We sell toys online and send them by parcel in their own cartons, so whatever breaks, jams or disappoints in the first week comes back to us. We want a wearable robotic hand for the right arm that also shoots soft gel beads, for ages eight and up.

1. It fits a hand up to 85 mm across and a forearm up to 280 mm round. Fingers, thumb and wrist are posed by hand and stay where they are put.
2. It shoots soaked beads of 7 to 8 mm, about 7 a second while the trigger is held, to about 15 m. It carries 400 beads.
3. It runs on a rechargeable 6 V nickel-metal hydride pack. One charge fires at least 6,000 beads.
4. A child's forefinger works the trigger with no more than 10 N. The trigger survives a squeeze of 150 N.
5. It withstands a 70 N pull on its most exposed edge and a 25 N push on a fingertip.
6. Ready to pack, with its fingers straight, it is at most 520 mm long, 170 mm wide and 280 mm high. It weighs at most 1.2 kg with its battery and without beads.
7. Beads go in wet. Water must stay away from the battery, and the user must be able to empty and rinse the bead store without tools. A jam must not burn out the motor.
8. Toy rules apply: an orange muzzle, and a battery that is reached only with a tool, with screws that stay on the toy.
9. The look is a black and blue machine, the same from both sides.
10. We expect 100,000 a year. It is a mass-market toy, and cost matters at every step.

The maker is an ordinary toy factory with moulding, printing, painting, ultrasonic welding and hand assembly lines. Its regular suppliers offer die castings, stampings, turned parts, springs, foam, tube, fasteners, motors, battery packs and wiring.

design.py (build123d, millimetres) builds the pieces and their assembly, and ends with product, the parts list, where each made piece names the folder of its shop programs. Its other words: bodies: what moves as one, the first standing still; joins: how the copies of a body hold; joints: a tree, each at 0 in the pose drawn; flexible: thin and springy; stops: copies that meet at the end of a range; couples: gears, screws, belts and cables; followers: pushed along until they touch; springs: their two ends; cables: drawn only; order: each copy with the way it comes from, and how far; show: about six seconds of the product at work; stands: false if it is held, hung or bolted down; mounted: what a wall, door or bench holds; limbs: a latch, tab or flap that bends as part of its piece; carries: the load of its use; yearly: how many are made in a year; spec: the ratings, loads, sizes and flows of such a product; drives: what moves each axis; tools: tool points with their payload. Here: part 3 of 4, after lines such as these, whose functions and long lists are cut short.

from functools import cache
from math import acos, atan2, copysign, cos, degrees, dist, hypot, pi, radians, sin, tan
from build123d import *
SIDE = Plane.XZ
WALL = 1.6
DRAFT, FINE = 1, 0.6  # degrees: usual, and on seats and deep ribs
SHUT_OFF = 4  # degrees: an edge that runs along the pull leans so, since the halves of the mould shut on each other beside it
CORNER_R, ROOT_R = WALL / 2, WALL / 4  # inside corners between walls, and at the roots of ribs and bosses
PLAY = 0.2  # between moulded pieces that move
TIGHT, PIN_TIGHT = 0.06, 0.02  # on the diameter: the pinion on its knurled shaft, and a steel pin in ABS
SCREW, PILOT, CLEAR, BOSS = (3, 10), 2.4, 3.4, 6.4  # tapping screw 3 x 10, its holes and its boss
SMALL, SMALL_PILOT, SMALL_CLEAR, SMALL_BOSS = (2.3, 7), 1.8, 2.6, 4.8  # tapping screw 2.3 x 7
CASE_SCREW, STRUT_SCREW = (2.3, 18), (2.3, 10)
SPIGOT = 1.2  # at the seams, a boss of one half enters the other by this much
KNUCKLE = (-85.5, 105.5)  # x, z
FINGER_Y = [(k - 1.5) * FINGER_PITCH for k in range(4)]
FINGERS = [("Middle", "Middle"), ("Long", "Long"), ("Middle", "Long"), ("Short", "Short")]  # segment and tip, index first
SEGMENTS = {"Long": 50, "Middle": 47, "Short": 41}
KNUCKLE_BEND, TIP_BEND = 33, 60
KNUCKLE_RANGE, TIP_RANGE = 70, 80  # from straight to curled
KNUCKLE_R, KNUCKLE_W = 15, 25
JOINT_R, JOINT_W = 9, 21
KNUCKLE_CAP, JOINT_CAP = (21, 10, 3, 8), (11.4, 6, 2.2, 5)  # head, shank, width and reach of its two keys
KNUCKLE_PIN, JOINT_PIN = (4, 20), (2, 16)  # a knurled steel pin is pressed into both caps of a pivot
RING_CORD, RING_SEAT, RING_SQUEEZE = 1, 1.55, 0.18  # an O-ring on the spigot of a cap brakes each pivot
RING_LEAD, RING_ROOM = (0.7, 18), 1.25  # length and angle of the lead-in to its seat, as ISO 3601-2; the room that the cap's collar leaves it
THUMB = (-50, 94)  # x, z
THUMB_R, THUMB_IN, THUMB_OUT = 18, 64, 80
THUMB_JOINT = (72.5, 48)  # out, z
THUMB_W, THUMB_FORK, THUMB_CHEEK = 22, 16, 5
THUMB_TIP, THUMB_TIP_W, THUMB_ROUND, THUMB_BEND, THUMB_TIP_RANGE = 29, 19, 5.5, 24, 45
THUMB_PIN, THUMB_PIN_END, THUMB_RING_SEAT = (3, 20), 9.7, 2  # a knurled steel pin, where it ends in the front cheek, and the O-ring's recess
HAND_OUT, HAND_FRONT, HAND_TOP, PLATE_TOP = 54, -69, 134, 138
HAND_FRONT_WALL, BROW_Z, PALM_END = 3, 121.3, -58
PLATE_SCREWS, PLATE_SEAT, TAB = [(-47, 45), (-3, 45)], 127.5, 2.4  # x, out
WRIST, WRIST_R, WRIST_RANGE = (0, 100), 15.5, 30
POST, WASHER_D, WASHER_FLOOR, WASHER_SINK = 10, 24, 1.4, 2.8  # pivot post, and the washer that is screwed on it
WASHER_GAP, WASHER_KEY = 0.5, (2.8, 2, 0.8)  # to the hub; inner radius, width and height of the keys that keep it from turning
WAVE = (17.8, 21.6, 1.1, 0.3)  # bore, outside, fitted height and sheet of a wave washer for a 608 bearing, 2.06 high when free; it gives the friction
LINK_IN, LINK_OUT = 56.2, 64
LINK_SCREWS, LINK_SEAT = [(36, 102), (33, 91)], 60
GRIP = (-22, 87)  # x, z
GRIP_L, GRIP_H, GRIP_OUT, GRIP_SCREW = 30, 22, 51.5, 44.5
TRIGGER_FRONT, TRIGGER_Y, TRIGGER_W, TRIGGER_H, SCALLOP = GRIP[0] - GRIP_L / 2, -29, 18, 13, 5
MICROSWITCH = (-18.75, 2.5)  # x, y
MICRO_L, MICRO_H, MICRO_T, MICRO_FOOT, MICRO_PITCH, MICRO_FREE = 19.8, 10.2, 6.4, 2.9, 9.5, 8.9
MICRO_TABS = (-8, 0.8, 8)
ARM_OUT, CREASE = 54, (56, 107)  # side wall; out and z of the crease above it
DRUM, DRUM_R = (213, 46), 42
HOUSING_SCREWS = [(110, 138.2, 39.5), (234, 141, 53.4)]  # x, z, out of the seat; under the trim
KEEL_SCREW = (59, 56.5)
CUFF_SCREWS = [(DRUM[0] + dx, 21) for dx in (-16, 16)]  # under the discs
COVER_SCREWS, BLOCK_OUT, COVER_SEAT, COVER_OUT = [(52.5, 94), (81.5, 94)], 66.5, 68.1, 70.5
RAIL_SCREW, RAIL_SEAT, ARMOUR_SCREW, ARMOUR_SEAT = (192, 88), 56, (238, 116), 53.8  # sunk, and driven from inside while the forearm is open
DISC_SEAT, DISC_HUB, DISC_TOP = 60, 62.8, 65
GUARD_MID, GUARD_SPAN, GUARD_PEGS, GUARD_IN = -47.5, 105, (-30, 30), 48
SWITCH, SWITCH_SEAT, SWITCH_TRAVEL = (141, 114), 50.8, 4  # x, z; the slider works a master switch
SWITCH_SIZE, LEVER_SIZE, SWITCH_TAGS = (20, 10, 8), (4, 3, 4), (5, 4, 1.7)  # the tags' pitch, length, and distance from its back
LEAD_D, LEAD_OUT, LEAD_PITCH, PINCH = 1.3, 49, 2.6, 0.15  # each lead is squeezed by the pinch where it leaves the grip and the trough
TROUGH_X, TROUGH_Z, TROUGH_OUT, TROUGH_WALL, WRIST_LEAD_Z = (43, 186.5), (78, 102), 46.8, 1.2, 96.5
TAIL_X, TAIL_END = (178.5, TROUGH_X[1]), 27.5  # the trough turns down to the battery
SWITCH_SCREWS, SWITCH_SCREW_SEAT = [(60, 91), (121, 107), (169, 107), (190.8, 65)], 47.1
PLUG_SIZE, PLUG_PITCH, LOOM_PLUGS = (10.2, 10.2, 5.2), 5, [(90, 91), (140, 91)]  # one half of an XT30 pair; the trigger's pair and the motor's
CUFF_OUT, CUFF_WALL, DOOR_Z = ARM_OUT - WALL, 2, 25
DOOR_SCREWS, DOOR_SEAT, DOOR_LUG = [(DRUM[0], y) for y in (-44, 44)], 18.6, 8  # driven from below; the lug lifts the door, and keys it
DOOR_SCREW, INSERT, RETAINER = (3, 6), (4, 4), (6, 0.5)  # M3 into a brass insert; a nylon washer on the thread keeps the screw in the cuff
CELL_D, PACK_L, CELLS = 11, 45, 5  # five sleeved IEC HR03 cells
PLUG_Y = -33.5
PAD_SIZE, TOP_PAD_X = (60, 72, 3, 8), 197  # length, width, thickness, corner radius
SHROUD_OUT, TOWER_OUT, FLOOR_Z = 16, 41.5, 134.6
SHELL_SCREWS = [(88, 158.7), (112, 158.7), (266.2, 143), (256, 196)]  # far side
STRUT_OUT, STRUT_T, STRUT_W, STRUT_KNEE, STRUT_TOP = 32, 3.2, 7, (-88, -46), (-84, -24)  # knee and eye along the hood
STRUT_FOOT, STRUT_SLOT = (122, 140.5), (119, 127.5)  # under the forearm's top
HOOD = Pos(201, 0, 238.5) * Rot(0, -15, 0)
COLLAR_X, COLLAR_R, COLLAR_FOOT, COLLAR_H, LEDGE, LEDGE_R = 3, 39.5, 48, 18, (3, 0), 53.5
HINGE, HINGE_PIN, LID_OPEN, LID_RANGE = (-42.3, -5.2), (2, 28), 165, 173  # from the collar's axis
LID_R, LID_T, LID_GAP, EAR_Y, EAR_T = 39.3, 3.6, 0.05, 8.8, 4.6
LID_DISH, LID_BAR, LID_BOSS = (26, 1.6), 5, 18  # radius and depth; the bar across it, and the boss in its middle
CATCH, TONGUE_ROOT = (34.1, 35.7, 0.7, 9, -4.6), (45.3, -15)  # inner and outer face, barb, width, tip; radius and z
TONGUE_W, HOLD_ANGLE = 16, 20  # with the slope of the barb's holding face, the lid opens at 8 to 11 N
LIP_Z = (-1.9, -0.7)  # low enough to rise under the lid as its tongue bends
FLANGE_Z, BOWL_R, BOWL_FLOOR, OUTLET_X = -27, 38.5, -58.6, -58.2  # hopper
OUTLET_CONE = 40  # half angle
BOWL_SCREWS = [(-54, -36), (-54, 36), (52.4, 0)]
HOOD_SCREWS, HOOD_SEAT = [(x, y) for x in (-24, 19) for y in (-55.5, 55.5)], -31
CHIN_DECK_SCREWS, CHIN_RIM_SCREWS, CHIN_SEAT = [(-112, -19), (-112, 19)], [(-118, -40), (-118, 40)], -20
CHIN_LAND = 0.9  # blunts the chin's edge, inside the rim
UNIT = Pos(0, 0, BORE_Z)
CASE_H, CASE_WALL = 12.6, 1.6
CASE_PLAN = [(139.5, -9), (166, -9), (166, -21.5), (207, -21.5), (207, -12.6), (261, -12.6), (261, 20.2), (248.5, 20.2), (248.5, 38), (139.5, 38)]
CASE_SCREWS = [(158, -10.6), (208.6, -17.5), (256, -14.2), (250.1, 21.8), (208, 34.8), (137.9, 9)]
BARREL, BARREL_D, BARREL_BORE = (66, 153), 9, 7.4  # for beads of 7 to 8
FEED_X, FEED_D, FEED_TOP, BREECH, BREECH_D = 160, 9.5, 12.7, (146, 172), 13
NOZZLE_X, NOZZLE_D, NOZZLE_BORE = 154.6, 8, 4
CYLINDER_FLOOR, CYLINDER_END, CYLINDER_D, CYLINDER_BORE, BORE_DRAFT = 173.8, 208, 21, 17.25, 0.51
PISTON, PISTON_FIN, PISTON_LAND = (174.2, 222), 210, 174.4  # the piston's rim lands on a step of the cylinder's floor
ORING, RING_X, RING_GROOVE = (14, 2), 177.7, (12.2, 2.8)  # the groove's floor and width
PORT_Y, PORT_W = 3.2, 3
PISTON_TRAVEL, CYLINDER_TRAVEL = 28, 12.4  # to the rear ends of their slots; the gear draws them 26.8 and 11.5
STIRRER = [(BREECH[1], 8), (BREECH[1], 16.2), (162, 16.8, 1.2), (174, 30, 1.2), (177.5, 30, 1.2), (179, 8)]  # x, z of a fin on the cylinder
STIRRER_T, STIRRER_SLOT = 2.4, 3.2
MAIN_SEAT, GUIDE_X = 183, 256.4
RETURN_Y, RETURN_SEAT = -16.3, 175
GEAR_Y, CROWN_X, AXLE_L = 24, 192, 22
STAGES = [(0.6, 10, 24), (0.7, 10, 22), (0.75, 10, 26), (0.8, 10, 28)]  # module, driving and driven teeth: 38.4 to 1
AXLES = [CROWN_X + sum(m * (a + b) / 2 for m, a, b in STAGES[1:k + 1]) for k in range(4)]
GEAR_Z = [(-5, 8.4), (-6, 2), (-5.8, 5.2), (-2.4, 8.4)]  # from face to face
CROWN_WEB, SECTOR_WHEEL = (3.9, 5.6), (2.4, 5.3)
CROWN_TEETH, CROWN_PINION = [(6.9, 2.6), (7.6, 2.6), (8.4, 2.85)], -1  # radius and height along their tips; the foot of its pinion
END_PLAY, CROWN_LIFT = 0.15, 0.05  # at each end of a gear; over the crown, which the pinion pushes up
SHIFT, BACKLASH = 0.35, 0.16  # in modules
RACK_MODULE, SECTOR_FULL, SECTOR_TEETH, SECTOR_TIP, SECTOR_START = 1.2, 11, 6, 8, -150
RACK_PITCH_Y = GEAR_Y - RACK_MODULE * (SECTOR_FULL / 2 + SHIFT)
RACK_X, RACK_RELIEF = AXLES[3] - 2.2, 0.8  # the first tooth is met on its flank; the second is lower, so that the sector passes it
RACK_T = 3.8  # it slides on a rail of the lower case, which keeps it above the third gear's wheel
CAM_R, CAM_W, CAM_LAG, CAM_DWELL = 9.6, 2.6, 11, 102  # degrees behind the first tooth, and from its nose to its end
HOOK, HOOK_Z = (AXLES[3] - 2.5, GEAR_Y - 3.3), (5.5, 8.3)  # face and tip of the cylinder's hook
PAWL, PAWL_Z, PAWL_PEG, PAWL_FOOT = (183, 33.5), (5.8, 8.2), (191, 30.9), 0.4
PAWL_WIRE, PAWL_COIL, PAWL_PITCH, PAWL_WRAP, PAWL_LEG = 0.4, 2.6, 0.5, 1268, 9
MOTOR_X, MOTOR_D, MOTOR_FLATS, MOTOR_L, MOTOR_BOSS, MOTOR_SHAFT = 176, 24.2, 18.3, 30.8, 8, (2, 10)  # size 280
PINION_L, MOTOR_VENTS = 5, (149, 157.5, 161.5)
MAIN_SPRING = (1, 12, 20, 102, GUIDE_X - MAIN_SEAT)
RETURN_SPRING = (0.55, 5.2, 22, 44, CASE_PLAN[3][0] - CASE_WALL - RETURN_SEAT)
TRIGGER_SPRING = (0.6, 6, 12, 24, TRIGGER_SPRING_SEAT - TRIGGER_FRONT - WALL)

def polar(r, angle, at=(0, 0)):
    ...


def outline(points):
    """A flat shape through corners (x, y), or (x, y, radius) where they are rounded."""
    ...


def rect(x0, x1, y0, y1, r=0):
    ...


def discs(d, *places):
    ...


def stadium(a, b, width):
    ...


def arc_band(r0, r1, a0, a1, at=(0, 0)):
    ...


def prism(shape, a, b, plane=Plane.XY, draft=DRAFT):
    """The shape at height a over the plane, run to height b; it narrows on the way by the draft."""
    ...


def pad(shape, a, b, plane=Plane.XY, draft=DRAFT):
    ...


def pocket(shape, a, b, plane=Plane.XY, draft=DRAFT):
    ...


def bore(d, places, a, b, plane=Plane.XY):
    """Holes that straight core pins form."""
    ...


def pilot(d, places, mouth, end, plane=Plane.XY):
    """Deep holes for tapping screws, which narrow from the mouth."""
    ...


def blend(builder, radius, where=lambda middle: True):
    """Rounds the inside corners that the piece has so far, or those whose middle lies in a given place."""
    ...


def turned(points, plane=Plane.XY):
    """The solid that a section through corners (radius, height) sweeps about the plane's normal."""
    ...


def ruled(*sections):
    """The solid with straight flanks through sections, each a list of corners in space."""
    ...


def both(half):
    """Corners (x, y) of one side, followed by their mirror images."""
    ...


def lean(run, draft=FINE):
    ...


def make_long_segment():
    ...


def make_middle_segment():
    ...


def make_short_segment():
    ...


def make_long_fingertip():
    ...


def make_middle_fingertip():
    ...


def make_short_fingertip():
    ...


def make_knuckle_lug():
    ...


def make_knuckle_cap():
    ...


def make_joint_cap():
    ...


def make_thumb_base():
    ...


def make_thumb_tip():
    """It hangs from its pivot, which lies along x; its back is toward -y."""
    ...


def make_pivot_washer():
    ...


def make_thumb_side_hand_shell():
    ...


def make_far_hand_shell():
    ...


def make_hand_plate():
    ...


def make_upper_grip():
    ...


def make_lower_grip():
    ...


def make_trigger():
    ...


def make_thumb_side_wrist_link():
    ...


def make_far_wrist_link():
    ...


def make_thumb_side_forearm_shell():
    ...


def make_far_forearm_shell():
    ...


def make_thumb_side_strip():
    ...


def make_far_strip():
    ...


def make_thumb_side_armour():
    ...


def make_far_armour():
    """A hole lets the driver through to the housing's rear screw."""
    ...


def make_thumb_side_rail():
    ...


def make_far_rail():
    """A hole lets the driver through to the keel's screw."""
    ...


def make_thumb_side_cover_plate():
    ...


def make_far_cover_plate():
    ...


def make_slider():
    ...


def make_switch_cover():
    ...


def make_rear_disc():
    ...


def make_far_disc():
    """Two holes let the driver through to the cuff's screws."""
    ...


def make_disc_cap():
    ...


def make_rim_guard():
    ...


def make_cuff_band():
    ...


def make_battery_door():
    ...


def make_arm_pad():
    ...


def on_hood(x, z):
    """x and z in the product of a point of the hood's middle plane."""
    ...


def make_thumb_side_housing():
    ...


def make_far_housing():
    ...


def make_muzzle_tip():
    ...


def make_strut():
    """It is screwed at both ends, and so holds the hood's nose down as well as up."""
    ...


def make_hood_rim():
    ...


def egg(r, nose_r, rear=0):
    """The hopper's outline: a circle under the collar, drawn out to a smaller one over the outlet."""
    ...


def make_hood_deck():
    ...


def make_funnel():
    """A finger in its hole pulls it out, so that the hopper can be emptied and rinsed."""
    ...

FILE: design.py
def make_lid():
    (x0, x1, barb, width, tip), hinge = CATCH, SIDE.shift_origin((HINGE[0], 0, HINGE[1]))
    (r, depth), under = LID_DISH, LID_T - 1.8
    bar = lambda less: (rect(less - LID_BAR / 2, LID_BAR / 2 - less, -r, r) + discs(LID_BOSS - 2 * less))
    with BuildPart() as lid:
        add(turned([(0, LID_T - depth), (r - 3.5, LID_T - depth), (r, LID_T), (LID_R - 1.4, LID_T), (LID_R - 0.1, LID_T - 1.4), (LID_R, LID_GAP), (LID_R - 1.7, LID_GAP),
                    (LID_R - 1.9, under - 0.2), (r + 0.5, under), (r - 3, under - depth), (0, under - depth)]))
        for a in range(30, 360, 60):
            pocket(arc_band(LID_R - 5.5, LID_R + 3, a - 12, a + 12), LID_T, LID_T - 0.7, draft=35)
        pad(bar(-1), LID_T - depth, LID_T - 0.05, draft=35)
        pocket(bar(0.6), under - depth, under - 0.1, draft=35)
        pad(rect(LID_R - 1.4, LID_R + 1.4, -6, 6, 1), LID_GAP, 2.2, draft=0)  # finger tab
        for y in (-EAR_Y, EAR_Y):
            ear = outline([(-36.8, 2), (-39.4, 2), (HINGE[0] - 0.8, HINGE[1] + 2.9), (HINGE[0], HINGE[1] - 3), (-36.8, -7, 4)]) + discs(6.2, HINGE)
            for end in (2.5, -9):
                add(prism(ear, -y - 3, -y + 3, SIDE, 0) & prism(rect(-50, -36.7, y - EAR_T / 2, y + EAR_T / 2), LID_GAP, end, draft=FINE))
            web = outline([(-37.7, 2), (-50, 2), (-50, HINGE[1] - 2.2), (HINGE[0], HINGE[1] - 2.2), (-37.7, -6.2, 3.2)])
            add(prism(rect(HINGE[0], -36, y - 0.6, y + 0.6), LID_GAP, -9, draft=-DRAFT) - prism(web, -y - 2, -y + 2, SIDE, 0), mode=Mode.SUBTRACT)
        bore(HINGE_PIN[0] + PLAY, [(0, 0)], -12, 12, hinge)
        pocket(rect(x1 - 0.6, x1 + barb + 0.6, -width / 2 - 0.3, width / 2 + 0.3), 0, LID_T + 1, draft=-DRAFT)  # the window that the barb is moulded through
        ledge = LIP_Z[0] - 0.1 - lean(barb, HOLD_ANGLE)
        hook = outline([(x0 - 0.1, 2), (x1 - 0.1, 2), (x1, LIP_Z[0] - 0.1), (x1 + barb, ledge), (x1 + barb - 0.02, ledge - 0.5), (x1, tip), (x0, tip)])
        add(prism(hook, -width, width, SIDE, 0) & prism(rect(30, 40, -width / 2, width / 2), 2, tip - 1, draft=FINE))
    return lid.part


def make_hopper_bowl():
    knee, wall, under = -45, 1.6, FLANGE_Z - WALL
    ring = lambda z, r, nose, rear: egg(r, nose, rear).face().translate((0, 0, z)).outer_wire()
    tub = lambda t, top: Solid.make_loft([ring(top, BOWL_R - t, 12.5 - t, 0), ring(knee + t / 3, BOWL_R - 1 - t, 11.8 - t, 0), ring(BOWL_FLOOR + t, 11.4 - t, 11 - t, 16)], ruled=True)
    with BuildPart() as bowl:
        add(tub(0, under))
        with BuildSketch() as flange:
            add(egg(COLLAR_FOOT, 15.2, COLLAR_X))
            for at in BOWL_SCREWS:
                add(stadium(at, (at[0] * 0.7, at[1] * 0.5), 6.4))
        pad(flange.sketch, under, FLANGE_Z, draft=0)
        add(tub(wall, FLANGE_Z), mode=Mode.SUBTRACT)
        blend(bowl, CORNER_R, lambda p: abs(p.Z - under) < 0.01)
        # The outlet is a cone that stands upright on the breech; the stirrer runs in a slot behind it, whose kerb keeps the water out.
        feed, slot = Plane(HOOD.inverse() * UNIT * Pos(FEED_X, 0, FEED_TOP + 0.1)), (OUTLET_X + 36, 0)
        cone = lambda r: turned([(0, 0), (r, 0), (r + 14 * tan(radians(OUTLET_CONE)), 14), (0, 14)], feed)
        pad(stadium((OUTLET_X + 13, 0), slot, STIRRER_SLOT + 2.6), BOWL_FLOOR + wall, BOWL_FLOOR + wall + 1.2)
        add(cone(FEED_D / 2 + 1.9) & prism(egg(11.4, 11, 16), BOWL_FLOOR, BOWL_FLOOR - 9))
        add(cone(FEED_D / 2) & prism(egg(11.3 - wall, 10.9 - wall, 16), BOWL_FLOOR + 4, BOWL_FLOOR - 9), mode=Mode.SUBTRACT)
        pocket(stadium((OUTLET_X, 0), slot, STIRRER_SLOT), BOWL_FLOOR + 4, BOWL_FLOOR - 9, draft=-FINE)
        bore(SMALL_CLEAR, BOWL_SCREWS, under, FLANGE_Z)
    return bowl.part


def make_hood_chin():
    low, high = lambda x: -27.8 - (x + 176.7) * 0.277, lambda x: -8 - (x + 190) * 0.33
    ring = lambda half, height: [(x, y, height(x)) for x, y in both(half)]
    edge, land = [(-191, 10), (-152, 33.5), (-99, 54)], lambda x: high(x) + CHIN_LAND
    outer = ruled(ring([(-176.7, 13.5), (-150, 23), (-99.2, 34.6)], low), ring(edge, high), ring(edge, land))
    inner = ruled(ring([(-175.5, 12), (-149.6, 21.8), (-101.1, 33.4)], lambda x: low(x) + 1.7), ring([(-189.7, 8.4), (-151.1, 31.9), (-100.6, 52.2)], lambda x: land(x) + 0.1))
    places = CHIN_DECK_SCREWS + CHIN_RIM_SCREWS
    with BuildPart() as chin:
        add(outer)
        add(inner, mode=Mode.SUBTRACT)
        blend(chin, CORNER_R)
        # Screw wells
        rim = [(-151.6, 32.6), (-100, 52.6)]
        above = ruled(ring([(-150, 22.4), (-100.3, 34)], lambda x: low(x) + 0.8), ring(rim, high), ring(rim, lambda x: -10))
        add(prism(discs(8, *places), CHIN_SEAT, -52, draft=-FINE) & above)
        blend(chin, CORNER_R, lambda p: abs(p.Y) < 25)
        pocket(discs(5, *places), CHIN_SEAT - WALL, -52, draft=-FINE)
        bore(SMALL_CLEAR, places, CHIN_SEAT - WALL, CHIN_SEAT)
    return chin.part


# ---------------------------------------------------------------- Firing unit
def half_tooth(module, teeth, shift, r):
    """Half the angle, in degrees, that an involute tooth of 20 degrees takes up at a radius."""
    involute = lambda a: tan(a) - a
    base = module * teeth / 2 * cos(radians(20))
    return degrees((pi / 2 + 2 * shift * tan(radians(20)) - BACKLASH / 2) / teeth + involute(radians(20)) - involute(acos(min(base / r, 1))))


def toothed(module, teeth, shift=0, phase=0, count=None, tip=None):
    """A spur gear's outline; with a count, only so many teeth, clockwise from the one at phase."""
    pitch = module * teeth / 2
    root, tip = pitch + module * (shift - 1.2), tip or pitch + module * (shift + (0.85 if shift > 0 else 0.9))
    foot = max(pitch * cos(radians(20)), root)
    spot = lambda r, at, way: polar(r, at + way * half_tooth(module, teeth, shift, r))
    middles = [phase - k * 360 / teeth for k in range(count or teeth)]
    edges = []
    for at, after in zip(middles, middles[1:] + [phase - 360]):
        for way in (1, -1):
            edges.append(Edge.make_three_point_arc(*[spot(r, at, way) for r in (foot, 0.55 * foot + 0.45 * tip, tip)]))
            if foot > root:
                edges.append(Edge.make_line(spot(root, at, way), spot(foot, at, way)))
        edges.append(Edge.make_three_point_arc(spot(tip, at, 1), polar(tip, at), spot(tip, at, -1)))
        edges.append(Edge.make_three_point_arc(spot(root, at, -1), polar(root, (at + after) / 2), spot(root, after, 1)))
    with BuildSketch() as shape:
        add(Face(Wire(edges)))
    return shape.sketch


def pinion_of(stage):
    module, teeth, _ = STAGES[stage]
    return toothed(module, teeth, SHIFT)


def wheel_of(stage):
    module, _, teeth = STAGES[stage]
    return toothed(module, teeth, -SHIFT, 180 / teeth)


def axle_hole(k):
    bore((3 if k == 3 else 2) + 0.1, [(0, 0)], *GEAR_Z[k])

def make_motor_pinion():
    module, teeth, _ = STAGES[0]
    with BuildPart() as pinion:
        pad(toothed(module, teeth, SHIFT, 90), 0, PINION_L, draft=0)
        bore(MOTOR_SHAFT[0] - TIGHT, [(0, 0)], 0, PINION_L)
    return pinion.part


def crown_section(r, tip, root):
    """A crown tooth at a radius, shaped to roll on the motor pinion."""
    module, pinion, crown = STAGES[0]
    rolling = r * pinion / crown
    slope = tan(acos(module * pinion / 2 * cos(radians(20)) / rolling))
    half = lambda z: rolling * (pi / pinion - radians(half_tooth(module, pinion, SHIFT, rolling))) - 0.05 + (z - rolling) * slope
    return [(r, y, z) for z, y in both([(root, half(root)), (tip, half(tip))])]


def make_crown_gear():
    (low, top), (under, back) = GEAR_Z[0], CROWN_WEB
    with BuildPart() as crown:
        pad(discs(17.2), under, back, draft=0)
        with PolarLocations(0, STAGES[0][2], 180 / STAGES[0][2]):
            add(ruled(*[crown_section(r, tip, under) for r, tip in CROWN_TEETH]))
        pad(pinion_of(1), CROWN_PINION, under, draft=0)
        pad(discs(4.6), CROWN_PINION, low)  # the long hub keeps it from tilting
        ramp = lambda a: [Edge.make_three_point_arc(polar(3.4, a), polar(3.85, a + 45), polar(4.6, a + 90)), Edge.make_line(polar(4.6, a + 90), polar(3.4, a + 90))]
        pad(Face(Wire([edge for k in range(4) for edge in ramp(55 + 90 * k)])), back, top, draft=0)  # ratchet
        axle_hole(0)
    return crown.part


def make_second_gear():
    with BuildPart() as gear:
        pad(wheel_of(1), -0.9, GEAR_Z[1][1], draft=0)
        pad(pinion_of(2), GEAR_Z[1][0], -0.9, draft=0)
        axle_hole(1)
    return gear.part


def make_third_gear():
    with BuildPart() as gear:
        pad(wheel_of(2), GEAR_Z[2][0], -2.8, draft=0)
        pad(pinion_of(3), -2.8, GEAR_Z[2][1], draft=0)
        axle_hole(2)
    return gear.part


def make_sector_gear():
    """Six teeth draw the piston back; above the wheel, a cam draws the cylinder after it and holds it open."""
    (low, top), wheel, nose = GEAR_Z[3], SECTOR_WHEEL, SECTOR_START - CAM_LAG
    with BuildPart() as gear:
        pad(wheel_of(3), *wheel, draft=0)
        pad(toothed(RACK_MODULE, SECTOR_FULL, SHIFT, SECTOR_START, SECTOR_TEETH, SECTOR_TIP), low, wheel[0], draft=0)
        pad(arc_band(CAM_R - CAM_W, CAM_R, nose - CAM_DWELL, nose) + discs(CAM_W, polar(CAM_R - CAM_W / 2, nose)), wheel[1], top, draft=0)
        pad(discs(5.6), wheel[1], top)
        axle_hole(3)
    return gear.part


def make_pawl():
    with BuildPart() as pawl:
        pad(outline([(183, 31.2), (189.5, 29.6), (192.3, 28.9), (193.55, 27.12), (193.95, 27.3), (194.4, 29.4), (191.5, 32.6), (183.6, 35.6)]) + discs(5, PAWL), *PAWL_Z, draft=0)
        pad(discs(4.2, PAWL) + discs(1.8, PAWL_PEG), PAWL_Z[1], CASE_H - CASE_WALL - 0.2, draft=0)
        bore(2.15, [PAWL], 0, CASE_H)
    return pawl.part


def make_pawl_spring():
    """It starts at the tip of the leg that lies on the case's wall, and winds up anticlockwise."""
    turns = PAWL_WRAP / 360
    coil = Edge.make_helix(PAWL_PITCH, turns * PAWL_PITCH, PAWL_COIL).rotate(Axis.Z, 90)
    path = Wire([Edge.make_line(coil @ 0 - (coil % 0) * PAWL_LEG, coil @ 0), coil, Edge.make_line(coil @ 1, coil @ 1 + (coil % 1) * PAWL_LEG)])
    with BuildPart() as spring:
        with BuildSketch(Plane(path @ 0, z_dir=path % 0)):
            Circle(PAWL_WIRE / 2)
        sweep(path=path, is_frenet=True)
    return spring.part


def rack():
    """Rack teeth that point to +y, the first at RACK_X and the others ahead of it."""
    root, pitch = RACK_PITCH_Y - 1.1 * RACK_MODULE, pi * RACK_MODULE
    tips = [RACK_PITCH_Y + 0.9 * RACK_MODULE - RACK_RELIEF * (k == 1) for k in range(SECTOR_TEETH)]
    half = lambda y: pitch / 4 - 0.15 + (RACK_PITCH_Y - y) * tan(radians(20))
    return [(RACK_X - k * pitch + way * half(y), y) for k, tip in enumerate(tips) for way, y in ((1, root), (1, tip), (-1, tip), (-1, root))]


def make_cylinder():
    front, r, nozzle = BREECH[1], CYLINDER_D / 2, NOZZLE_D / 2
    (face, tip), edge = HOOK, GEAR_Y - CAM_R - 0.5
    with BuildPart() as cylinder:
        add(turned([(0, NOZZLE_X), (nozzle - 0.4, NOZZLE_X), (nozzle, NOZZLE_X + 0.4), (nozzle + lean(front - NOZZLE_X), front), (r, front + 0.3), (r, CYLINDER_END), (0, CYLINDER_END)], Plane.YZ))
        add(ruled(*[[(x, y, z) for x, y in ((192 - grow, 6), (CYLINDER_END, 6), (CYLINDER_END, r + 0.3 - grow), (192 - grow, r + 0.3 - grow))] for z, grow in ((0, 0.2), (HOOK_Z[0], 0))]))
        pad(outline([(192, 7.6), (face + 6, 7.6), (face + 6, edge), (face + 3, tip), (face, tip, 0.3), (face, edge, 0.6), (196, edge), (192, r + 0.3)]), *HOOK_Z, draft=0)
        # The stirrer pokes through the mouth of the hopper at each shot, and breaks the arches that beads build there.
        add(prism(outline(STIRRER), -2, 2, SIDE, 0) & prism(rect(150, 190, -STIRRER_T / 2, STIRRER_T / 2), 8, 32, draft=FINE))
        pad(rect(front, RETURN_SEAT, RETURN_Y - 3, -r + 1), -1.5, 1.5, draft=0)  # guide lug and spring seat
        pad(discs(2.9, (RETURN_Y, 0)), RETURN_SEAT, RETURN_SEAT + 8, Plane.YZ, 0)
        pocket(discs(CYLINDER_BORE), PISTON_LAND, CYLINDER_END, Plane.YZ, -BORE_DRAFT)
        pocket(discs(11), PISTON_LAND, CYLINDER_FLOOR, Plane.YZ)
        pocket(discs(CYLINDER_BORE + 1.2), CYLINDER_END, CYLINDER_END - 1, Plane.YZ, 25)  # leads the O-ring in
        pocket(discs(NOZZLE_BORE), NOZZLE_X, CYLINDER_FLOOR, Plane.YZ, -FINE)
    return cylinder.part


def make_piston():
    (front, back), teeth, (floor, width) = PISTON, rack(), RING_GROOVE
    root, r, ahead, behind = teeth[0][1], CYLINDER_BORE / 2 - 0.17, RING_X - width / 2, RING_X + width / 2
    with BuildPart() as piston:
        add(turned([(0, front), (r - 0.5, front + 0.3), (r, front + 0.8), (r, ahead), (floor / 2, ahead), (floor / 2, behind), (r, behind), (r, MAIN_SEAT), (8.3, MAIN_SEAT + 1), (8.3, back), (0, back)], Plane.YZ))
        for y in (-PORT_Y, PORT_Y):  # four intake ports, from the face into the groove
            pocket(rect(y - PORT_W / 2, y + PORT_W / 2, -10, 10) - discs(floor), front - 1, RING_X, Plane.YZ, 0)
        pad(outline([(CYLINDER_END + 2, 7.5), (back, 7.5), (teeth[0][0], 11), *teeth, (teeth[-1][0] - 0.6, root), (teeth[-1][0] - 0.6, 12), (CYLINDER_END + 2, 11)]), -RACK_T / 2, RACK_T / 2, draft=0)
        pad(rect(PISTON_FIN, back, -12.2, -7.5), -1.5, 1.5, draft=0)  # guide fin
        pad(rect(PISTON_FIN, back, -10.6, -7.5), -2.6, 2.6, draft=0)
        pocket(discs(12.6), MAIN_SEAT, back, Plane.YZ, -BORE_DRAFT)
        pocket(discs(floor - 2 * WALL), MAIN_SEAT, front + 1.8, Plane.YZ)
    return piston.part


def make_spring_guide():
    wall = CASE_PLAN[5][0]
    with BuildPart() as guide:
        pad(discs(16), GUIDE_X, wall - CASE_WALL - 0.08, Plane.YZ, 0)
        pad(discs(8), GUIDE_X, wall, Plane.YZ, 0)
        pad(discs(9.4), GUIDE_X, 224, Plane.YZ, FINE)
        fillet(guide.faces().sort_by(Axis.X)[0].edges(), 2)
        pocket(discs(5.6), wall, 226, Plane.YZ, FINE)
    return guide.part


def make_breech():
    front, back = BREECH
    with BuildPart() as breech:
        pad(discs(BREECH_D), front, back, Plane.YZ, 0)
        add(turned([(0, back - WALL - 0.3), (9.5, back - WALL), (9.5, back), (0, back)], Plane.YZ))
        pad(discs(BREECH_D - 0.1, (FEED_X, 0)), 0, FEED_TOP, draft=FINE)  # the hopper stands on it
        pocket(discs(FEED_D, (FEED_X, 0)), 0, FEED_TOP, draft=-FINE)
        pocket(discs(BARREL_D - 0.1), BARREL[1], front, Plane.YZ, -FINE)
        pocket(discs(NOZZLE_D + 0.2), NOZZLE_X - 0.1, back, Plane.YZ, -FINE)
        add(turned([(0, BARREL[1]), (BARREL_BORE / 2 - 0.1, BARREL[1]), (NOZZLE_D / 2 + 0.1, NOZZLE_X - 0.1), (0, NOZZLE_X - 0.1)], Plane.YZ), mode=Mode.SUBTRACT)  # leads the bead into the barrel
    return breech.part


def make_barrel():
    with BuildPart() as barrel:
        with BuildSketch(Plane.YZ.offset(BARREL[0])):
            Circle(BARREL_D / 2)
            Circle(BARREL_BORE / 2, mode=Mode.SUBTRACT)
        extrude(amount=BARREL[1] - BARREL[0])
    return barrel.part


def make_case(way):
    """way: 1 for the upper half, -1 for the lower."""
    top, floor = way * CASE_H, way * (CASE_H - CASE_WALL)
    rib = lambda shape, end=0: pad(shape, end, floor + way * 0.5, draft=-FINE)
    inside = outline(CASE_PLAN).face().outer_wire().offset_2d(-CASE_WALL, kind=Kind.INTERSECTION)
    rear = MOTOR_X - MOTOR_L
    with BuildPart() as case:
        pad(outline(CASE_PLAN), 0, top, draft=FINE)
        pocket(Face(inside), 0, floor, draft=FINE)
        blend(case, CORNER_R)
        rib(rect(167.2, 206, -12.2, -10.75))  # the cylinder slides between this wall and the next
        rib(rect(177, 191.6 if way > 0 else 198, 10.75, 12.2))
        if way < 0:
            rib(rect(CYLINDER_END, PISTON[1] + PISTON_TRAVEL, 10.9, 12.1), -RACK_T / 2 - PLAY)  # the rack's rail
        rib(rect(178, 206, RETURN_Y - 0.6, RETURN_Y + 0.6), way * 2.8)
        seat = BREECH[1] - WALL - 0.15
        for x in (BREECH[0] + 2, seat - 1.3):
            rib(rect(x, x + 1.3, -7.95, 10))
        for y in (-7.3, -3.4, 3.4, 7.6):  # these take the piston's blow from the breech's flange
            rib(rect(seat - 8, seat - 0.5, y - 0.65, y + 0.65))
        # Motor cradle
        rib(rect(MOTOR_X + 0.12, MOTOR_X + 1.5, 11.5, 37))
        rib(rect(rear - 1.5, rear - 0.12, GEAR_Y - 6, GEAR_Y + 6))
        for x in (rear + 8, MOTOR_X - 6):
            rib(rect(x, x + 1.3, GEAR_Y - 7, GEAR_Y + 7), way * (MOTOR_FLATS / 2 + 0.05))
        # Axle bosses
        for k, (x, faces) in enumerate(zip(AXLES, GEAR_Z)):
            play = CROWN_LIFT if k == 0 and way > 0 else END_PLAY
            pad(discs(5.6 if k == 3 else 4.6, (x, GEAR_Y)), faces[way > 0] + way * play, floor + way * 0.5, draft=-DRAFT)
        blend(case, ROOT_R, lambda p: abs(p.Z - floor) < 0.01 and not (-11 < p.Y < -6 and p.X > BREECH[0] + 10))
        for k, (x, faces) in enumerate(zip(AXLES, GEAR_Z)):
            pocket(discs(3 if k == 3 else 2, (x, GEAR_Y)), top - way * 1.4, faces[way > 0], draft=-DRAFT)
        # Guides, seats and vents
        rib(rect(BREECH[1] + 1, CYLINDER_END + CYLINDER_TRAVEL, -0.8, 0.8), way * (CYLINDER_D / 2 + 0.1))
        pocket(rect(BREECH[1] - 0.6, RETURN_SEAT + CYLINDER_TRAVEL, -13, -10), 0, way * 1.65, draft=0)
        pocket(rect(PISTON_FIN - 0.8, PISTON[1] + PISTON_TRAVEL, -13, -10), 0, way * 1.65, draft=0)
        bore(BREECH_D + 0.1, [(0, 0)], BREECH[0], BREECH[1] - 1, Plane.YZ)
        bore(BARREL_D + 0.2, [(0, 0)], 135, BREECH[0], Plane.YZ)
        bore(8.1, [(0, 0)], GUIDE_X, CASE_PLAN[5][0] + 1, Plane.YZ)
        for x in MOTOR_VENTS:  # in the side and the floor, where no water drips in
            pocket(rect(x - 1.3, x + 1.3, CASE_PLAN[-1][1] - 3, CASE_PLAN[-1][1] + 1), 0, way * 8, draft=SHUT_OFF)
            if way < 0:
                pocket(stadium((x, GEAR_Y - 6), (x, GEAR_Y + 6), 2), floor, top - 1, draft=-DRAFT)
        bore(MOTOR_BOSS + 0.1, [(GEAR_Y, 0)], rear - 2, MOTOR_X + 2, Plane.YZ)
        if way < 0:
            pad(discs(4.4, PAWL), PAWL_Z[0] - 0.1, floor - 0.5, draft=-DRAFT)
            rib(rect(PAWL[0] - 1.7, PAWL[0] + 1.7, PAWL[1], CASE_PLAN[-1][1] - 1))
            bore(2 - PIN_TIGHT, [PAWL], PAWL_Z[0], PAWL_FOOT)
            pocket(discs(2.8, PAWL), top, PAWL_FOOT - 1.4)
            pocket(rect(141.3, 146.4, -10, -6), 0, -9.5, draft=SHUT_OFF)  # for the motor's leads
            bore(3, [(180, -5), (196, -5)], floor, top)  # drains
        else:
            pad(discs(4.4, PAWL), top, top + 1.2)
            bore(2, [PAWL], floor, top - 0.1)
            bore(BREECH_D, [(FEED_X, 0)], 0, top)
            pocket(rect(FEED_X, STIRRER[-1][0] + CYLINDER_TRAVEL + 0.5, -STIRRER_SLOT / 2, STIRRER_SLOT / 2), top, 0, draft=-FINE)
        pad(discs(SMALL_BOSS + 0.4, *CASE_SCREWS), 0, top)
        rib(discs(SMALL_BOSS + 0.6, CASE_SCREWS[4]))  # this boss stands inside the wall
        if way > 0:
            pocket(discs(SMALL_CLEAR, *CASE_SCREWS), top, 0, draft=-DRAFT)
        else:
            pilot(SMALL_PILOT, CASE_SCREWS, 0, floor)
    return case.part


def make_upper_case():
    return make_case(1)


def make_lower_case():
    return make_case(-1)


def make_spring(sizes):
    wire, outside, _, _, fitted = sizes
    with BuildPart() as spring:
        with BuildSketch():
            Circle(outside / 2)
            Circle(outside / 2 - wire, mode=Mode.SUBTRACT)
        extrude(amount=fitted)
    return spring.part


# ---------------------------------------------------------------- Bought parts
def make_screw(sizes):
    """A pan-head tapping screw with a cross recess."""
    d, length = sizes
    r, h = 0.95 * d, 0.83 * d
    with BuildPart() as screw:
        add(turned([(0, -length), (0.1 * d, -length), (d / 2, 0.8 * d - length), (d / 2, 0), (r, 0), (r, 0.58 * h), (0.66 * r, h), (0, h)]))
        pocket(rect(-0.55 * d, 0.55 * d, -0.12 * d, 0.12 * d) + rect(-0.12 * d, 0.12 * d, -0.55 * d, 0.55 * d), h, h / 2, draft=0)
    return screw.part


def make_door_screw():
    """ISO 7045"""
    d, length = DOOR_SCREW
    with BuildPart() as screw:
        add(turned([(0, -length), (d / 2 - 0.35, -length), (d / 2, 0.36 - length), (d / 2, 0), (2.8, 0), (2.8, 1.4), (1.6, 2.4), (0, 2.4)]))
        pocket(rect(-1.5, 1.5, -0.35, 0.35) + rect(-0.35, 0.35, -1.5, 1.5), 2.4, 1.1, draft=0)
    return screw.part


def make_door_ring(outside, a, b):
    """The insert, and the retaining washer, whose teeth sit in the thread"""
    with BuildPart() as ring:
        pad(discs(outside) - discs(DOOR_SCREW[0]), a, b, draft=0)
    return ring.part


def make_pin(d, length):
    """ISO 2338, and the hinge pins, whose knurls are left plain"""
    with BuildPart() as pin:
        Cylinder(d / 2, length, align=(Align.CENTER, Align.CENTER, Align.MIN))
        chamfer(pin.edges().filter_by(GeomType.CIRCLE), d / 10)
    return pin.part


def make_wave_washer():
    inside, outside, height, sheet = WAVE
    rim = lambda d: Edge.make_spline([(*polar(d / 2, a), (height - sheet) / 2 * (1 + cos(radians(3 * a)))) for a in range(0, 360, 10)], periodic=True)
    with BuildPart() as washer:
        extrude(Face.make_surface_from_curves(rim(inside), rim(outside)), amount=sheet, dir=(0, 0, 1))
    return washer.part


def make_o_ring(inside, cord):
    with BuildPart() as ring:
        Torus((inside + cord) / 2, cord / 2)
    return ring.part


def make_motor():
    can = lambda less: discs(MOTOR_D - less) & rect(-20, 20, (less - MOTOR_FLATS) / 2, (MOTOR_FLATS - less) / 2)
    with BuildPart() as motor:
        pad(can(0), 6 - MOTOR_L, 0, draft=0)
        fillet(motor.faces().sort_by(Axis.Z)[-1].edges(), 0.9)
        pad(can(1), -MOTOR_L, 6 - MOTOR_L, draft=0)
        pad(discs(MOTOR_BOSS), -MOTOR_L - 1.6, 2, draft=0)
        bore(MOTOR_SHAFT[0] + 0.04, [(0, 0)], -3, 2)
        for x in (-8, 8):
            pad(rect(x - 0.2, x + 0.2, -1.2, 1.2), -MOTOR_L - 3.5, -MOTOR_L, draft=0)
    return motor.part


def make_motor_shaft():
    """Its knurl is left plain"""
    with BuildPart() as shaft:
        pad(discs(MOTOR_SHAFT[0]), -2.9, MOTOR_SHAFT[1], draft=0)
        chamfer(shaft.edges().group_by(Axis.Z)[-1], 0.2)
    return shaft.part


def make_capacitor():
    """A ceramic disc, with its leads spread to the motor's terminals."""
    with BuildPart() as capacitor:
        Cylinder(2.5, 1.8)
        fillet(capacitor.edges().filter_by(GeomType.CIRCLE), 0.7)
        Cylinder(0.25, 15.6, rotation=(0, 90, 0))
    return capacitor.part


def make_microswitch():
    top = MICRO_H - MICRO_FOOT
    with BuildPart() as switch:
        pad(rect(-MICRO_L / 2, MICRO_L / 2, -MICRO_FOOT, top, 0.4), 0, MICRO_T, draft=0)
        bore(2.35, [(-MICRO_PITCH / 2, 0), (MICRO_PITCH / 2, 0)], 0, MICRO_T)
        bore(2.1, [(-MICROSWITCH[1], MICRO_T / 2)], -top, 2.3 - top, SIDE)
        for x in MICRO_TABS:
            pad(rect(x - 0.25, x + 0.25, -MICRO_FOOT - 6.4, -MICRO_FOOT), MICRO_T / 2 - 1.6, MICRO_T / 2 + 1.6, draft=0)
    return switch.part


def make_microswitch_plunger():
    with BuildPart() as plunger:
        pad(discs(2, (-MICROSWITCH[1], MICRO_T / 2)), -MICRO_FREE, 2.8 - MICRO_FREE, SIDE, 0)
        fillet(plunger.edges().group_by(Axis.Y)[-1], 0.4)
    return plunger.part


def make_master_switch():
    (length, width, height), (lever_x, lever_y, _) = SWITCH_SIZE, LEVER_SIZE
    with BuildPart() as switch:
        pad(rect(-length / 2, length / 2, -width / 2, width / 2), 0, height, draft=0)
        slot = (lever_x + SWITCH_TRAVEL) / 2
        pocket(rect(-slot, slot, -lever_y / 2 - 0.1, lever_y / 2 + 0.1), height, height - 1, draft=0)
        pitch, reach, level = SWITCH_TAGS
        for x in (-pitch, 0, pitch):
            pad(rect(x - 1, x + 1, -width / 2 - reach, -width / 2), level - 0.4, level + 0.4, draft=0)
    return switch.part


def make_master_lever():
    (lever_x, lever_y, out), x = LEVER_SIZE, -SWITCH_TRAVEL / 2
    with BuildPart() as lever:
        pad(rect(x - lever_x / 2, x + lever_x / 2, -lever_y / 2, lever_y / 2), SWITCH_SIZE[2] - 0.95, SWITCH_SIZE[2] + out, draft=0)
    return lever.part


def make_battery_pack():
    with BuildPart() as pack:
        with BuildSketch(Plane.YZ):
            SlotOverall(CELLS * CELL_D - 2, CELL_D)
        extrude(amount=PACK_L / 2, both=True)
    return pack.part


def make_plug(male):
    """One half of an XT30 pair, which meets the other at x = 0; its bevelled side keys it."""
    length, width, thickness = PLUG_SIZE
    nose = lambda gap: outline(both([(-4.3 - gap, 1.8 + gap), (3.1 + gap, 1.8 + gap), (4.3 + gap, 0.6 + gap)]))
    with BuildPart() as plug:
        pad(rect(-width / 2, width / 2, -thickness / 2, thickness / 2), 0, length if male else -length, Plane.YZ, 0)
        if male:
            pad(nose(0), 0, -5, Plane.YZ, 0)
        else:
            pocket(nose(0.02), 0, -5.2, Plane.YZ, 0)
    return plug.part


# ---------------------------------------------------------------- Places
UP, DOWN, ALONG = (0, 0, 1), (0, 0, -1), Rot(0, 90, 0)


def seat(at, way, x_dir=(1, 0, 0)):
    """The place of a piece whose z points that way."""
    return Location(Plane(at, x_dir=x_dir, z_dir=way))


def on_sides(places, out, sides=(-1, 1), x_dir=(1, 0, 0)):
    return [seat((x, side * out, z), (0, side, 0), x_dir) for side in sides for x, z in places]


def under_hood(places, z):
    return [HOOD * seat((x, y, z - WALL), DOWN) for x, y in places]


def crosswise(pin):
    """The place of a pin that lies along y, centred."""
    return Pos(0, pin[1] / 2, 0) * Rot(90, 0, 0)


def on_pivots(offset):
    """On the posts of the thumb and of both wrist links."""
    return on_sides([THUMB], THUMB_OUT - WASHER_SINK + offset, [-1]) + on_sides([WRIST], LINK_OUT - WASHER_SINK + offset)


LUG_AT = [Pos(KNUCKLE[0], y, KNUCKLE[1]) for y in FINGER_Y]
SEGMENT_AT = [lug * Rot(0, -KNUCKLE_BEND, 0) for lug in LUG_AT]
JOINT_AT = [place * Pos(-SEGMENTS[size], 0, 0) for place, (size, _) in zip(SEGMENT_AT, FINGERS)]
TIP_AT = [place * Rot(0, -TIP_BEND, 0) for place in JOINT_AT]
RING_AT = on_sides([(0, 0)], RING_SEAT + 0.6 * RING_CORD, [-1])[0]
THUMB_JOINT_AT = Pos(THUMB[0], -THUMB_JOINT[0], THUMB_JOINT[1])
DISC_AT = on_sides([DRUM], 0, x_dir=(cos(radians(GUARD_MID)), 0, sin(radians(GUARD_MID))))
SWITCH_AT = on_sides([SWITCH], SWITCH_SEAT - SWITCH_SIZE[2], [-1])[0]
MICROSWITCH_AT = Pos(*MICROSWITCH, GRIP[1] - MICRO_T / 2) * Rot(0, 0, 90)
TRIGGER_SPRING_AT = Pos(TRIGGER_FRONT + WALL, TRIGGER_Y, GRIP[1]) * ALONG
HINGE_AT = HOOD * Pos(COLLAR_X + HINGE[0], 0, HINGE[1])
LID_AT = HINGE_AT * Rot(0, -LID_OPEN, 0) * Pos(-HINGE[0], 0, -HINGE[1])
PACK_AT = Pos(DRUM[0], 0, DOOR_Z - 0.1 - CELL_D / 2)
PLUG_AT = Pos(DRUM[0], PLUG_Y, DOOR_Z - 0.1 - PLUG_SIZE[1] / 2) * Rot(90, 0, 0)
LOOM_PLUG_OUT = ARM_OUT - WALL - 0.1 - PLUG_SIZE[2] / 2
LOOM_PLUG_AT = [Pos(x, -LOOM_PLUG_OUT, z) * Rot(90, 0, turn) for (x, z), turn in zip(LOOM_PLUGS, (180, 0))]
DOOR_SCREW_AT = [seat((x, y, DOOR_SEAT - WALL), DOWN) for x, y in DOOR_SCREWS]
PAD_AT = [Pos(DRUM[0], 0, DOOR_Z + WALL), Pos(TOP_PAD_X, 0, FLOOR_Z - lean(TOWER_OUT - PAD_SIZE[1] / 2) - PAD_SIZE[2])]
MOTOR_AT = UNIT * seat((MOTOR_X, GEAR_Y, 0), (1, 0, 0), (0, 1, 0))
GEAR_AT = [UNIT * Pos(x, GEAR_Y, 0) for x in AXLES]
PAWL_SPRING_AT = UNIT * Pos(*PAWL, PAWL_Z[1] + 0.5)
SCREW_AT = {
    "lug": [seat((HAND_FRONT + HAND_FRONT_WALL, y, KNUCKLE[1]), (1, 0, 0), UP) for y in FINGER_Y],
    "plate": [seat((x, side * out, PLATE_SEAT - TAB), DOWN) for x, out in PLATE_SCREWS for side in (-1, 1)],
    "grip": [seat((GRIP[0], y, GRIP[1] - TAB / 2 - WALL), DOWN) for y in (-GRIP_SCREW, GRIP_SCREW)],
    "pivot": on_pivots(WASHER_FLOOR),
    "link": on_sides(LINK_SCREWS, LINK_SEAT),
    "cover": on_sides(COVER_SCREWS, COVER_SEAT),
    "disc": on_sides([DRUM], DISC_HUB),
    "cuff": on_sides(CUFF_SCREWS, ARM_OUT),
    "housing": [seat((x, side * out, z), (0, side, 0)) for side in (-1, 1) for x, z, out in HOUSING_SCREWS],
    "strut": on_sides([STRUT_FOOT], STRUT_OUT + STRUT_T),
    "keel": on_sides([KEEL_SCREW], WALL + SPIGOT, [1])}
SMALL_SCREW_AT = {
    "shell": on_sides(SHELL_SCREWS, WALL + SPIGOT, [1]),
    "switch": on_sides(SWITCH_SCREWS, -SWITCH_SCREW_SEAT, [1]),
    "trim": [seat((x, side * (out - WALL), z), (0, -side, 0)) for side in (-1, 1) for (x, z), out in ((RAIL_SCREW, RAIL_SEAT), (ARMOUR_SCREW, ARMOUR_SEAT))],
    "bowl": under_hood(BOWL_SCREWS, FLANGE_Z),
    "chin": under_hood(CHIN_DECK_SCREWS + CHIN_RIM_SCREWS, CHIN_SEAT),
    "hood": under_hood(HOOD_SCREWS, HOOD_SEAT)}

if __name__ == "__main__":
    lug, knuckle_cap, joint_cap = make_knuckle_lug(), make_knuckle_cap(), make_joint_cap()
    knuckle_ring, joint_ring = [make_o_ring(cap[1] - 2 * RING_CORD, RING_CORD) for cap in (KNUCKLE_CAP, JOINT_CAP)]
    middle_segment, long_fingertip = make_middle_segment(), make_long_fingertip()
    washer, wave_washer, strut = make_pivot_washer(), make_wave_washer(), make_strut()
    disc_cap, rim_guard, arm_pad, plug, socket = make_disc_cap(), make_rim_guard(), make_arm_pad(), make_plug(True), make_plug(False)
    screw, small_screw, case_screw, strut_screw = [make_screw(sizes) for sizes in (SCREW, SMALL, CASE_SCREW, STRUT_SCREW)]
    door_screw, insert, retainer = make_door_screw(), make_door_ring(INSERT[0], 0, -INSERT[1]), make_door_ring(RETAINER[0], 0, RETAINER[1])
    axle, knuckle_pin, joint_pin = make_pin(2, AXLE_L), make_pin(*KNUCKLE_PIN), make_pin(*JOINT_PIN)
    assembly = Compound(children=[
        Pos() * make_thumb_side_forearm_shell(),  # Thumb side forearm shell-1
        Pos() * make_far_forearm_shell(),  # Far forearm shell-1
        Pos() * make_cuff_band(),  # Cuff band-1
        Pos() * make_battery_door(),  # Battery door-1
        *[place * door_screw for place in DOOR_SCREW_AT],  # Door screw
        *[Pos(x, y, DOOR_SEAT) * retainer for x, y in DOOR_SCREWS],  # Retaining washer
        *[seat((x, y, DOOR_SEAT + RETAINER[1]), DOWN) * insert for x, y in DOOR_SCREWS],  # Insert
        *[place * arm_pad for place in PAD_AT],  # Arm pad
        Pos() * make_thumb_side_strip(),  # Thumb side strip-1
        Pos() * make_far_strip(),  # Far strip-1
        Pos() * make_thumb_side_armour(),  # Thumb side armour-1
        Pos() * make_far_armour(),  # Far armour-1
        Pos() * make_thumb_side_rail(),  # Thumb side rail-1
        Pos() * make_far_rail(),  # Far rail-1
        Pos() * make_thumb_side_cover_plate(),  # Thumb side cover plate-1
        Pos() * make_far_cover_plate(),  # Far cover plate-1
        Pos() * make_thumb_side_wrist_link(),  # Thumb side wrist link-1
        Pos() * make_far_wrist_link(),  # Far wrist link-1
        DISC_AT[0] * make_rear_disc(),  # Rear disc-1
        DISC_AT[1] * make_far_disc(),  # Far disc-1
        *[place * disc_cap for place in DISC_AT],  # Disc cap
        *[place * rim_guard for place in DISC_AT],  # Rim guard
        Pos() * make_slider(),  # Slider-1
        Pos() * make_switch_cover(),  # Switch cover-1
        SWITCH_AT * make_master_switch(),  # Master switch-1
        SWITCH_AT * make_master_lever(),  # Master lever-1
        PACK_AT * make_battery_pack(),  # Battery pack-1
        PLUG_AT * plug,  # Battery plug-1
        PLUG_AT * socket,  # Battery socket-1
        *[place * plug for place in LOOM_PLUG_AT],  # Loom plug
        *[place * socket for place in LOOM_PLUG_AT],  # Loom socket
        Pos() * make_thumb_side_hand_shell(),  # Thumb side hand shell-1
        Pos() * make_far_hand_shell(),  # Far hand shell-1
        Pos() * make_hand_plate(),  # Hand plate-1
        Pos() * make_upper_grip(),  # Upper grip-1
        Pos() * make_lower_grip(),  # Lower grip-1
        Pos() * make_trigger(),  # Trigger-1
        TRIGGER_SPRING_AT * make_spring(TRIGGER_SPRING),  # Trigger spring-1
        MICROSWITCH_AT * make_microswitch(),  # Microswitch-1
        MICROSWITCH_AT * make_microswitch_plunger(),  # Microswitch plunger-1
        *[place * lug for place in LUG_AT],  # Knuckle lug
        SEGMENT_AT[0] * middle_segment,  # Middle segment-1
        SEGMENT_AT[1] * make_long_segment(),  # Long segment-1
        SEGMENT_AT[2] * middle_segment,  # Middle segment-2
        SEGMENT_AT[3] * make_short_segment(),  # Short segment-1
        TIP_AT[0] * make_middle_fingertip(),  # Middle fingertip-1
        TIP_AT[1] * long_fingertip,  # Long fingertip-1
        TIP_AT[2] * long_fingertip,  # Long fingertip-2
        TIP_AT[3] * make_short_fingertip(),  # Short fingertip-1
        *[place * face * knuckle_cap for place in SEGMENT_AT for face in on_sides([(0, 0)], KNUCKLE_W / 2, x_dir=(-1, 0, 0))],  # Knuckle cap

        *[place * face * joint_cap for place in JOINT_AT for face in on_sides([(0, 0)], JOINT_W / 2)],  # Joint cap
        *[place * crosswise(KNUCKLE_PIN) * knuckle_pin for place in SEGMENT_AT],  # Knuckle pin
        *[place * crosswise(JOINT_PIN) * joint_pin for place in JOINT_AT],  # Joint pin
        *[place * RING_AT * knuckle_ring for place in SEGMENT_AT],  # Knuckle ring
        *[place * RING_AT * joint_ring for place in JOINT_AT],  # Joint ring
        Pos() * make_thumb_base(),  # Thumb base-1
        THUMB_JOINT_AT * Rot(THUMB_BEND, 0, 0) * make_thumb_tip(),  # Thumb tip-1
        THUMB_JOINT_AT * Pos(0.1 - THUMB_PIN_END, 0, 0) * ALONG * make_pin(*THUMB_PIN),  # Thumb pin-1
        THUMB_JOINT_AT * ALONG * Pos(0, 0, (THUMB_FORK - THUMB_RING_SEAT - RING_LEAD[0]) / 2 - 0.1) * make_o_ring(THUMB_PIN[0], RING_CORD),  # Thumb ring-1
        *[place * washer for place in on_pivots(0)],  # Pivot washer
        *[place * wave_washer for place in on_pivots(-WASHER_GAP)],  # Wave washer
        Pos() * make_thumb_side_housing(),  # Thumb side housing-1
        Pos() * make_far_housing(),  # Far housing-1
        Pos() * make_muzzle_tip(),  # Muzzle tip-1
        *[Pos(0, y, 0) * strut for y in (-STRUT_OUT, STRUT_OUT + STRUT_T)],  # Strut
        *[place * strut_screw for place in on_sides([on_hood(*STRUT_TOP)], STRUT_OUT + STRUT_T)],  # Strut screw
        HOOD * make_hood_rim(),  # Hood rim-1
        HOOD * make_hood_deck(),  # Hood deck-1
        HOOD * make_hood_chin(),  # Hood chin-1
        HOOD * make_hopper_bowl(),  # Hopper bowl-1
        HOOD * Pos(COLLAR_X, 0, 0) * make_funnel(),  # Funnel-1
        LID_AT * make_lid(),  # Lid-1
        HINGE_AT * crosswise(HINGE_PIN) * make_pin(*HINGE_PIN),  # Hinge pin-1
        UNIT * make_lower_case(),  # Lower case-1
        UNIT * make_upper_case(),  # Upper case-1
        UNIT * make_barrel(),  # Barrel-1
        UNIT * make_breech(),  # Breech-1
        UNIT * make_cylinder(),  # Cylinder-1
        UNIT * make_piston(),  # Piston-1
        UNIT * Pos(RING_X, 0, 0) * ALONG * make_o_ring(*ORING),  # Piston ring-1
        UNIT * make_spring_guide(),  # Spring guide-1
        UNIT * Pos(MAIN_SEAT, 0, 0) * ALONG * make_spring(MAIN_SPRING),  # Main spring-1
        UNIT * Pos(RETURN_SEAT, RETURN_Y, 0) * ALONG * make_spring(RETURN_SPRING),  # Return spring-1
        MOTOR_AT * make_motor(),  # Motor-1
        MOTOR_AT * make_motor_shaft(),  # Motor shaft-1
        MOTOR_AT * Pos(0, 0, MOTOR_SHAFT[1] - PINION_L) * make_motor_pinion(),  # Motor pinion-1
        MOTOR_AT * Pos(0, 0, -MOTOR_L - 2.7) * make_capacitor(),  # Capacitor-1
        GEAR_AT[0] * make_crown_gear(),  # Crown gear-1
        GEAR_AT[1] * make_second_gear(),  # Second gear-1
        GEAR_AT[2] * make_third_gear(),  # Third gear-1
        GEAR_AT[3] * make_sector_gear(),  # Sector gear-1
        *[place * Pos(0, 0, -AXLE_L / 2) * axle for place in GEAR_AT[:3]],  # Axle
        GEAR_AT[3] * Pos(0, 0, -AXLE_L / 2) * make_pin(3, AXLE_L),  # Sector axle-1
        UNIT * make_pawl(),  # Pawl-1
        UNIT * Pos(*PAWL, PAWL_FOOT) * make_pin(2, 12),  # Pawl pin-1
        PAWL_SPRING_AT * make_pawl_spring(),  # Pawl spring-1
        *[UNIT * Pos(x, y, CASE_H) * case_screw for x, y in CASE_SCREWS],  # Case screw
        *[place * screw for places in SCREW_AT.values() for place in places],  # Screw
        *[place * small_screw for places in SMALL_SCREW_AT.values() for place in places],  # Small screw
    ])


# ---------------------------------------------------------------- Product
def made(finish, names, material="ABS"):
    return {name: {"folder": name.lower().replace(" ", "_"), "material": material, "finish": finish} for name in names}


def sided(*names):
    return [f"{side} {name}" for name in names for side in ("Thumb side", "Far")]


def copies(name, *numbers):
    return [f"{name}-{n}" for n in numbers]


def screws(use):
    name, places = ("Screw", SCREW_AT) if use in SCREW_AT else ("Small screw", SMALL_SCREW_AT)
    return [f"{name}-{n + 1}" for n, g in enumerate(g for g in places for _ in places[g]) if g == use]


def halves(names):
    """The copies on the thumb side, and those on the far side."""
    return names[:len(names) // 2], names[len(names) // 2:]


def xyz(place, *point):
    return [round(v, 2) for v in (place * Pos(*point or (0, 0, 0))).position]


def along_hood(*move):
    return xyz(Rot(HOOD.orientation), *move)


def put(names, way=None, travel=30):
    step = {"put": [names] if isinstance(names, str) else list(names)}
    return {**step, "from": list(way), "travel": travel} if way else step


def put_on_sides(names, travel=30):
    return [put(half, way, travel) for half, way in zip(halves(names), (NEAR, FAR))]


def hinge(name, on, at, axis, span=None, **more):
    return {"name": name, "type": "hinge", "on": on, "moves": name, "at": list(at), "axis": list(axis), **({"range": list(span)} if span else {}), **more}


def slide(name, on, at, travel):
    return {"name": name, "type": "slide", "on": on, "moves": name, "at": list(at), "axis": list(BACK), "range": [0, travel]}


def by_path(names, *moves):
    return {**put(names), "path": [list(move) for move in moves]}


def group(name, *steps):
    return {"group": name, "steps": list(steps)}


def stops(joint, span, *between):
    return [{"joint": joint, "at": at, "between": list(between)} for at in span]


def coil(copy, place, sizes, front, back):
    return {"copy": copy, "from": [front, xyz(place)], "to": [back, xyz(place, 0, 0, sizes[-1])]}


def lead(colour, *runs):
    """A 22 AWG wire; each run is a body and its points (x, y, z, direction)."""
    return {"d": LEAD_D, "finish": f"{colour} plastic", "through": [[body, list(p[:3]), list(p[3])] for body, points in runs for p in points]}


def backward(points):
    return [(*p[:3], tuple(-v for v in p[3])) for p in points[::-1]]


FRONT, BACK, NEAR, FAR = (-1, 0, 0), (1, 0, 0), (0, -1, 0), (0, 1, 0)
HOOD_UP = tuple(round(v, 4) for v in Plane(HOOD).z_dir)
HOOD_DOWN = tuple(-v for v in HOOD_UP)
BLUE, BLACK, WHITE = "#4a8fe0 plastic", "#1c1c1c plastic", "white plastic"
MOTOR = "small brushed DC motor 280, fast winding, 6 V 11.5 W, 21000 rpm, stall 27 mN m, knurled shaft"
MICRO = "subminiature microswitch 20 x 10 x 6.4, 10 A 250 V, 10 A 14 V DC, 2 N, solder tags"
MASTER = "power slide switch SPDT, 20 x 10, 4 mm travel, lever 4, 10 A 14 V DC, side tags"
CONNECTOR = "keyed two-pole connector XT30, 15 A"

DIGITS = ["index", "middle", "ring", "little"]
SEGMENT_COPIES = ["Middle segment-1", "Long segment-1", "Middle segment-2", "Short segment-1"]
TIP_COPIES = ["Middle fingertip-1", "Long fingertip-1", "Long fingertip-2", "Short fingertip-1"]
LUGS, KNUCKLE_RINGS, JOINT_RINGS = [copies(name, 1, 2, 3, 4) for name in ("Knuckle lug", "Knuckle ring", "Joint ring")]
KNUCKLE_CAPS = [copies("Knuckle cap", 2 * k + 1, 2 * k + 2) for k in range(4)]
JOINT_CAPS = [copies("Joint cap", 2 * k + 1, 2 * k + 2) for k in range(4)]
KNUCKLE_SPAN, TIP_SPAN = (-KNUCKLE_BEND, KNUCKLE_RANGE - KNUCKLE_BEND), (-TIP_BEND, TIP_RANGE - TIP_BEND)
THUMB_TIP_SPAN, LID_SPAN = (-THUMB_BEND, THUMB_TIP_RANGE - THUMB_BEND), (-LID_OPEN, LID_RANGE - LID_OPEN)
GEARS = ["crown", "second", "third", "sector"]
GEAR_COPIES = [f"{name.capitalize()} gear-1" for name in GEARS]
KNUCKLE_PINS, JOINT_PINS = copies("Knuckle pin", 1, 2, 3, 4), copies("Joint pin", 1, 2, 3, 4)
DISCS, DOOR_FIXINGS = ["Rear disc-1", "Far disc-1"], [copies(name, 1, 2) for name in ("Door screw", "Retaining washer", "Insert")]
LANE, LOOM_Y = -LEAD_OUT, -LOOM_PLUG_OUT


def pole(k, end, side):
    """Where a lead leaves a connector of the loom: at its front or rear end, and at the lower or upper pole."""
    return LOOM_PLUGS[k][0] + end * PLUG_SIZE[0], LOOM_Y, LOOM_PLUGS[k][1] + side * PLUG_PITCH / 2


def pack_lead(side):
    x, z, r = DRUM[0] + PACK_L / 2, PLUG_AT.position.Z + side * PLUG_PITCH / 2, 4.6
    return [(x, PLUG_Y + 2 * r, z + 0.4 - side, BACK), (x + r, PLUG_Y + r, z + 0.4 - side, NEAR), (x, PLUG_Y, z, FRONT), (DRUM[0] + PLUG_SIZE[0], PLUG_Y, z, FRONT)]


def from_socket(side):
    """From the battery's socket, up the tail of the trough."""
    x, z = sum(TAIL_X) / 2 + side * LEAD_PITCH / 2, PLUG_AT.position.Z + side * PLUG_PITCH / 2
    return [(DRUM[0] - PLUG_SIZE[0], PLUG_Y, z, FRONT), (192, PLUG_Y - side - 1, 21.6 + side * 0.8, FRONT), (x, -42, 23, NEAR), (x, LANE, TAIL_END + 2, UP), (x, LANE, TROUGH_Z[0] - 1, UP)]


def into_master(tag):
    pitch, reach, level = SWITCH_TAGS
    x, y, z = SWITCH[0] + tag * pitch, SWITCH_SIZE[2] - level - SWITCH_SEAT - 0.4 - LEAD_D / 2, SWITCH[1] - SWITCH_SIZE[1] / 2
    return [(x, y, z - reach + 1, UP), (x, y, z - 1.5, UP)]
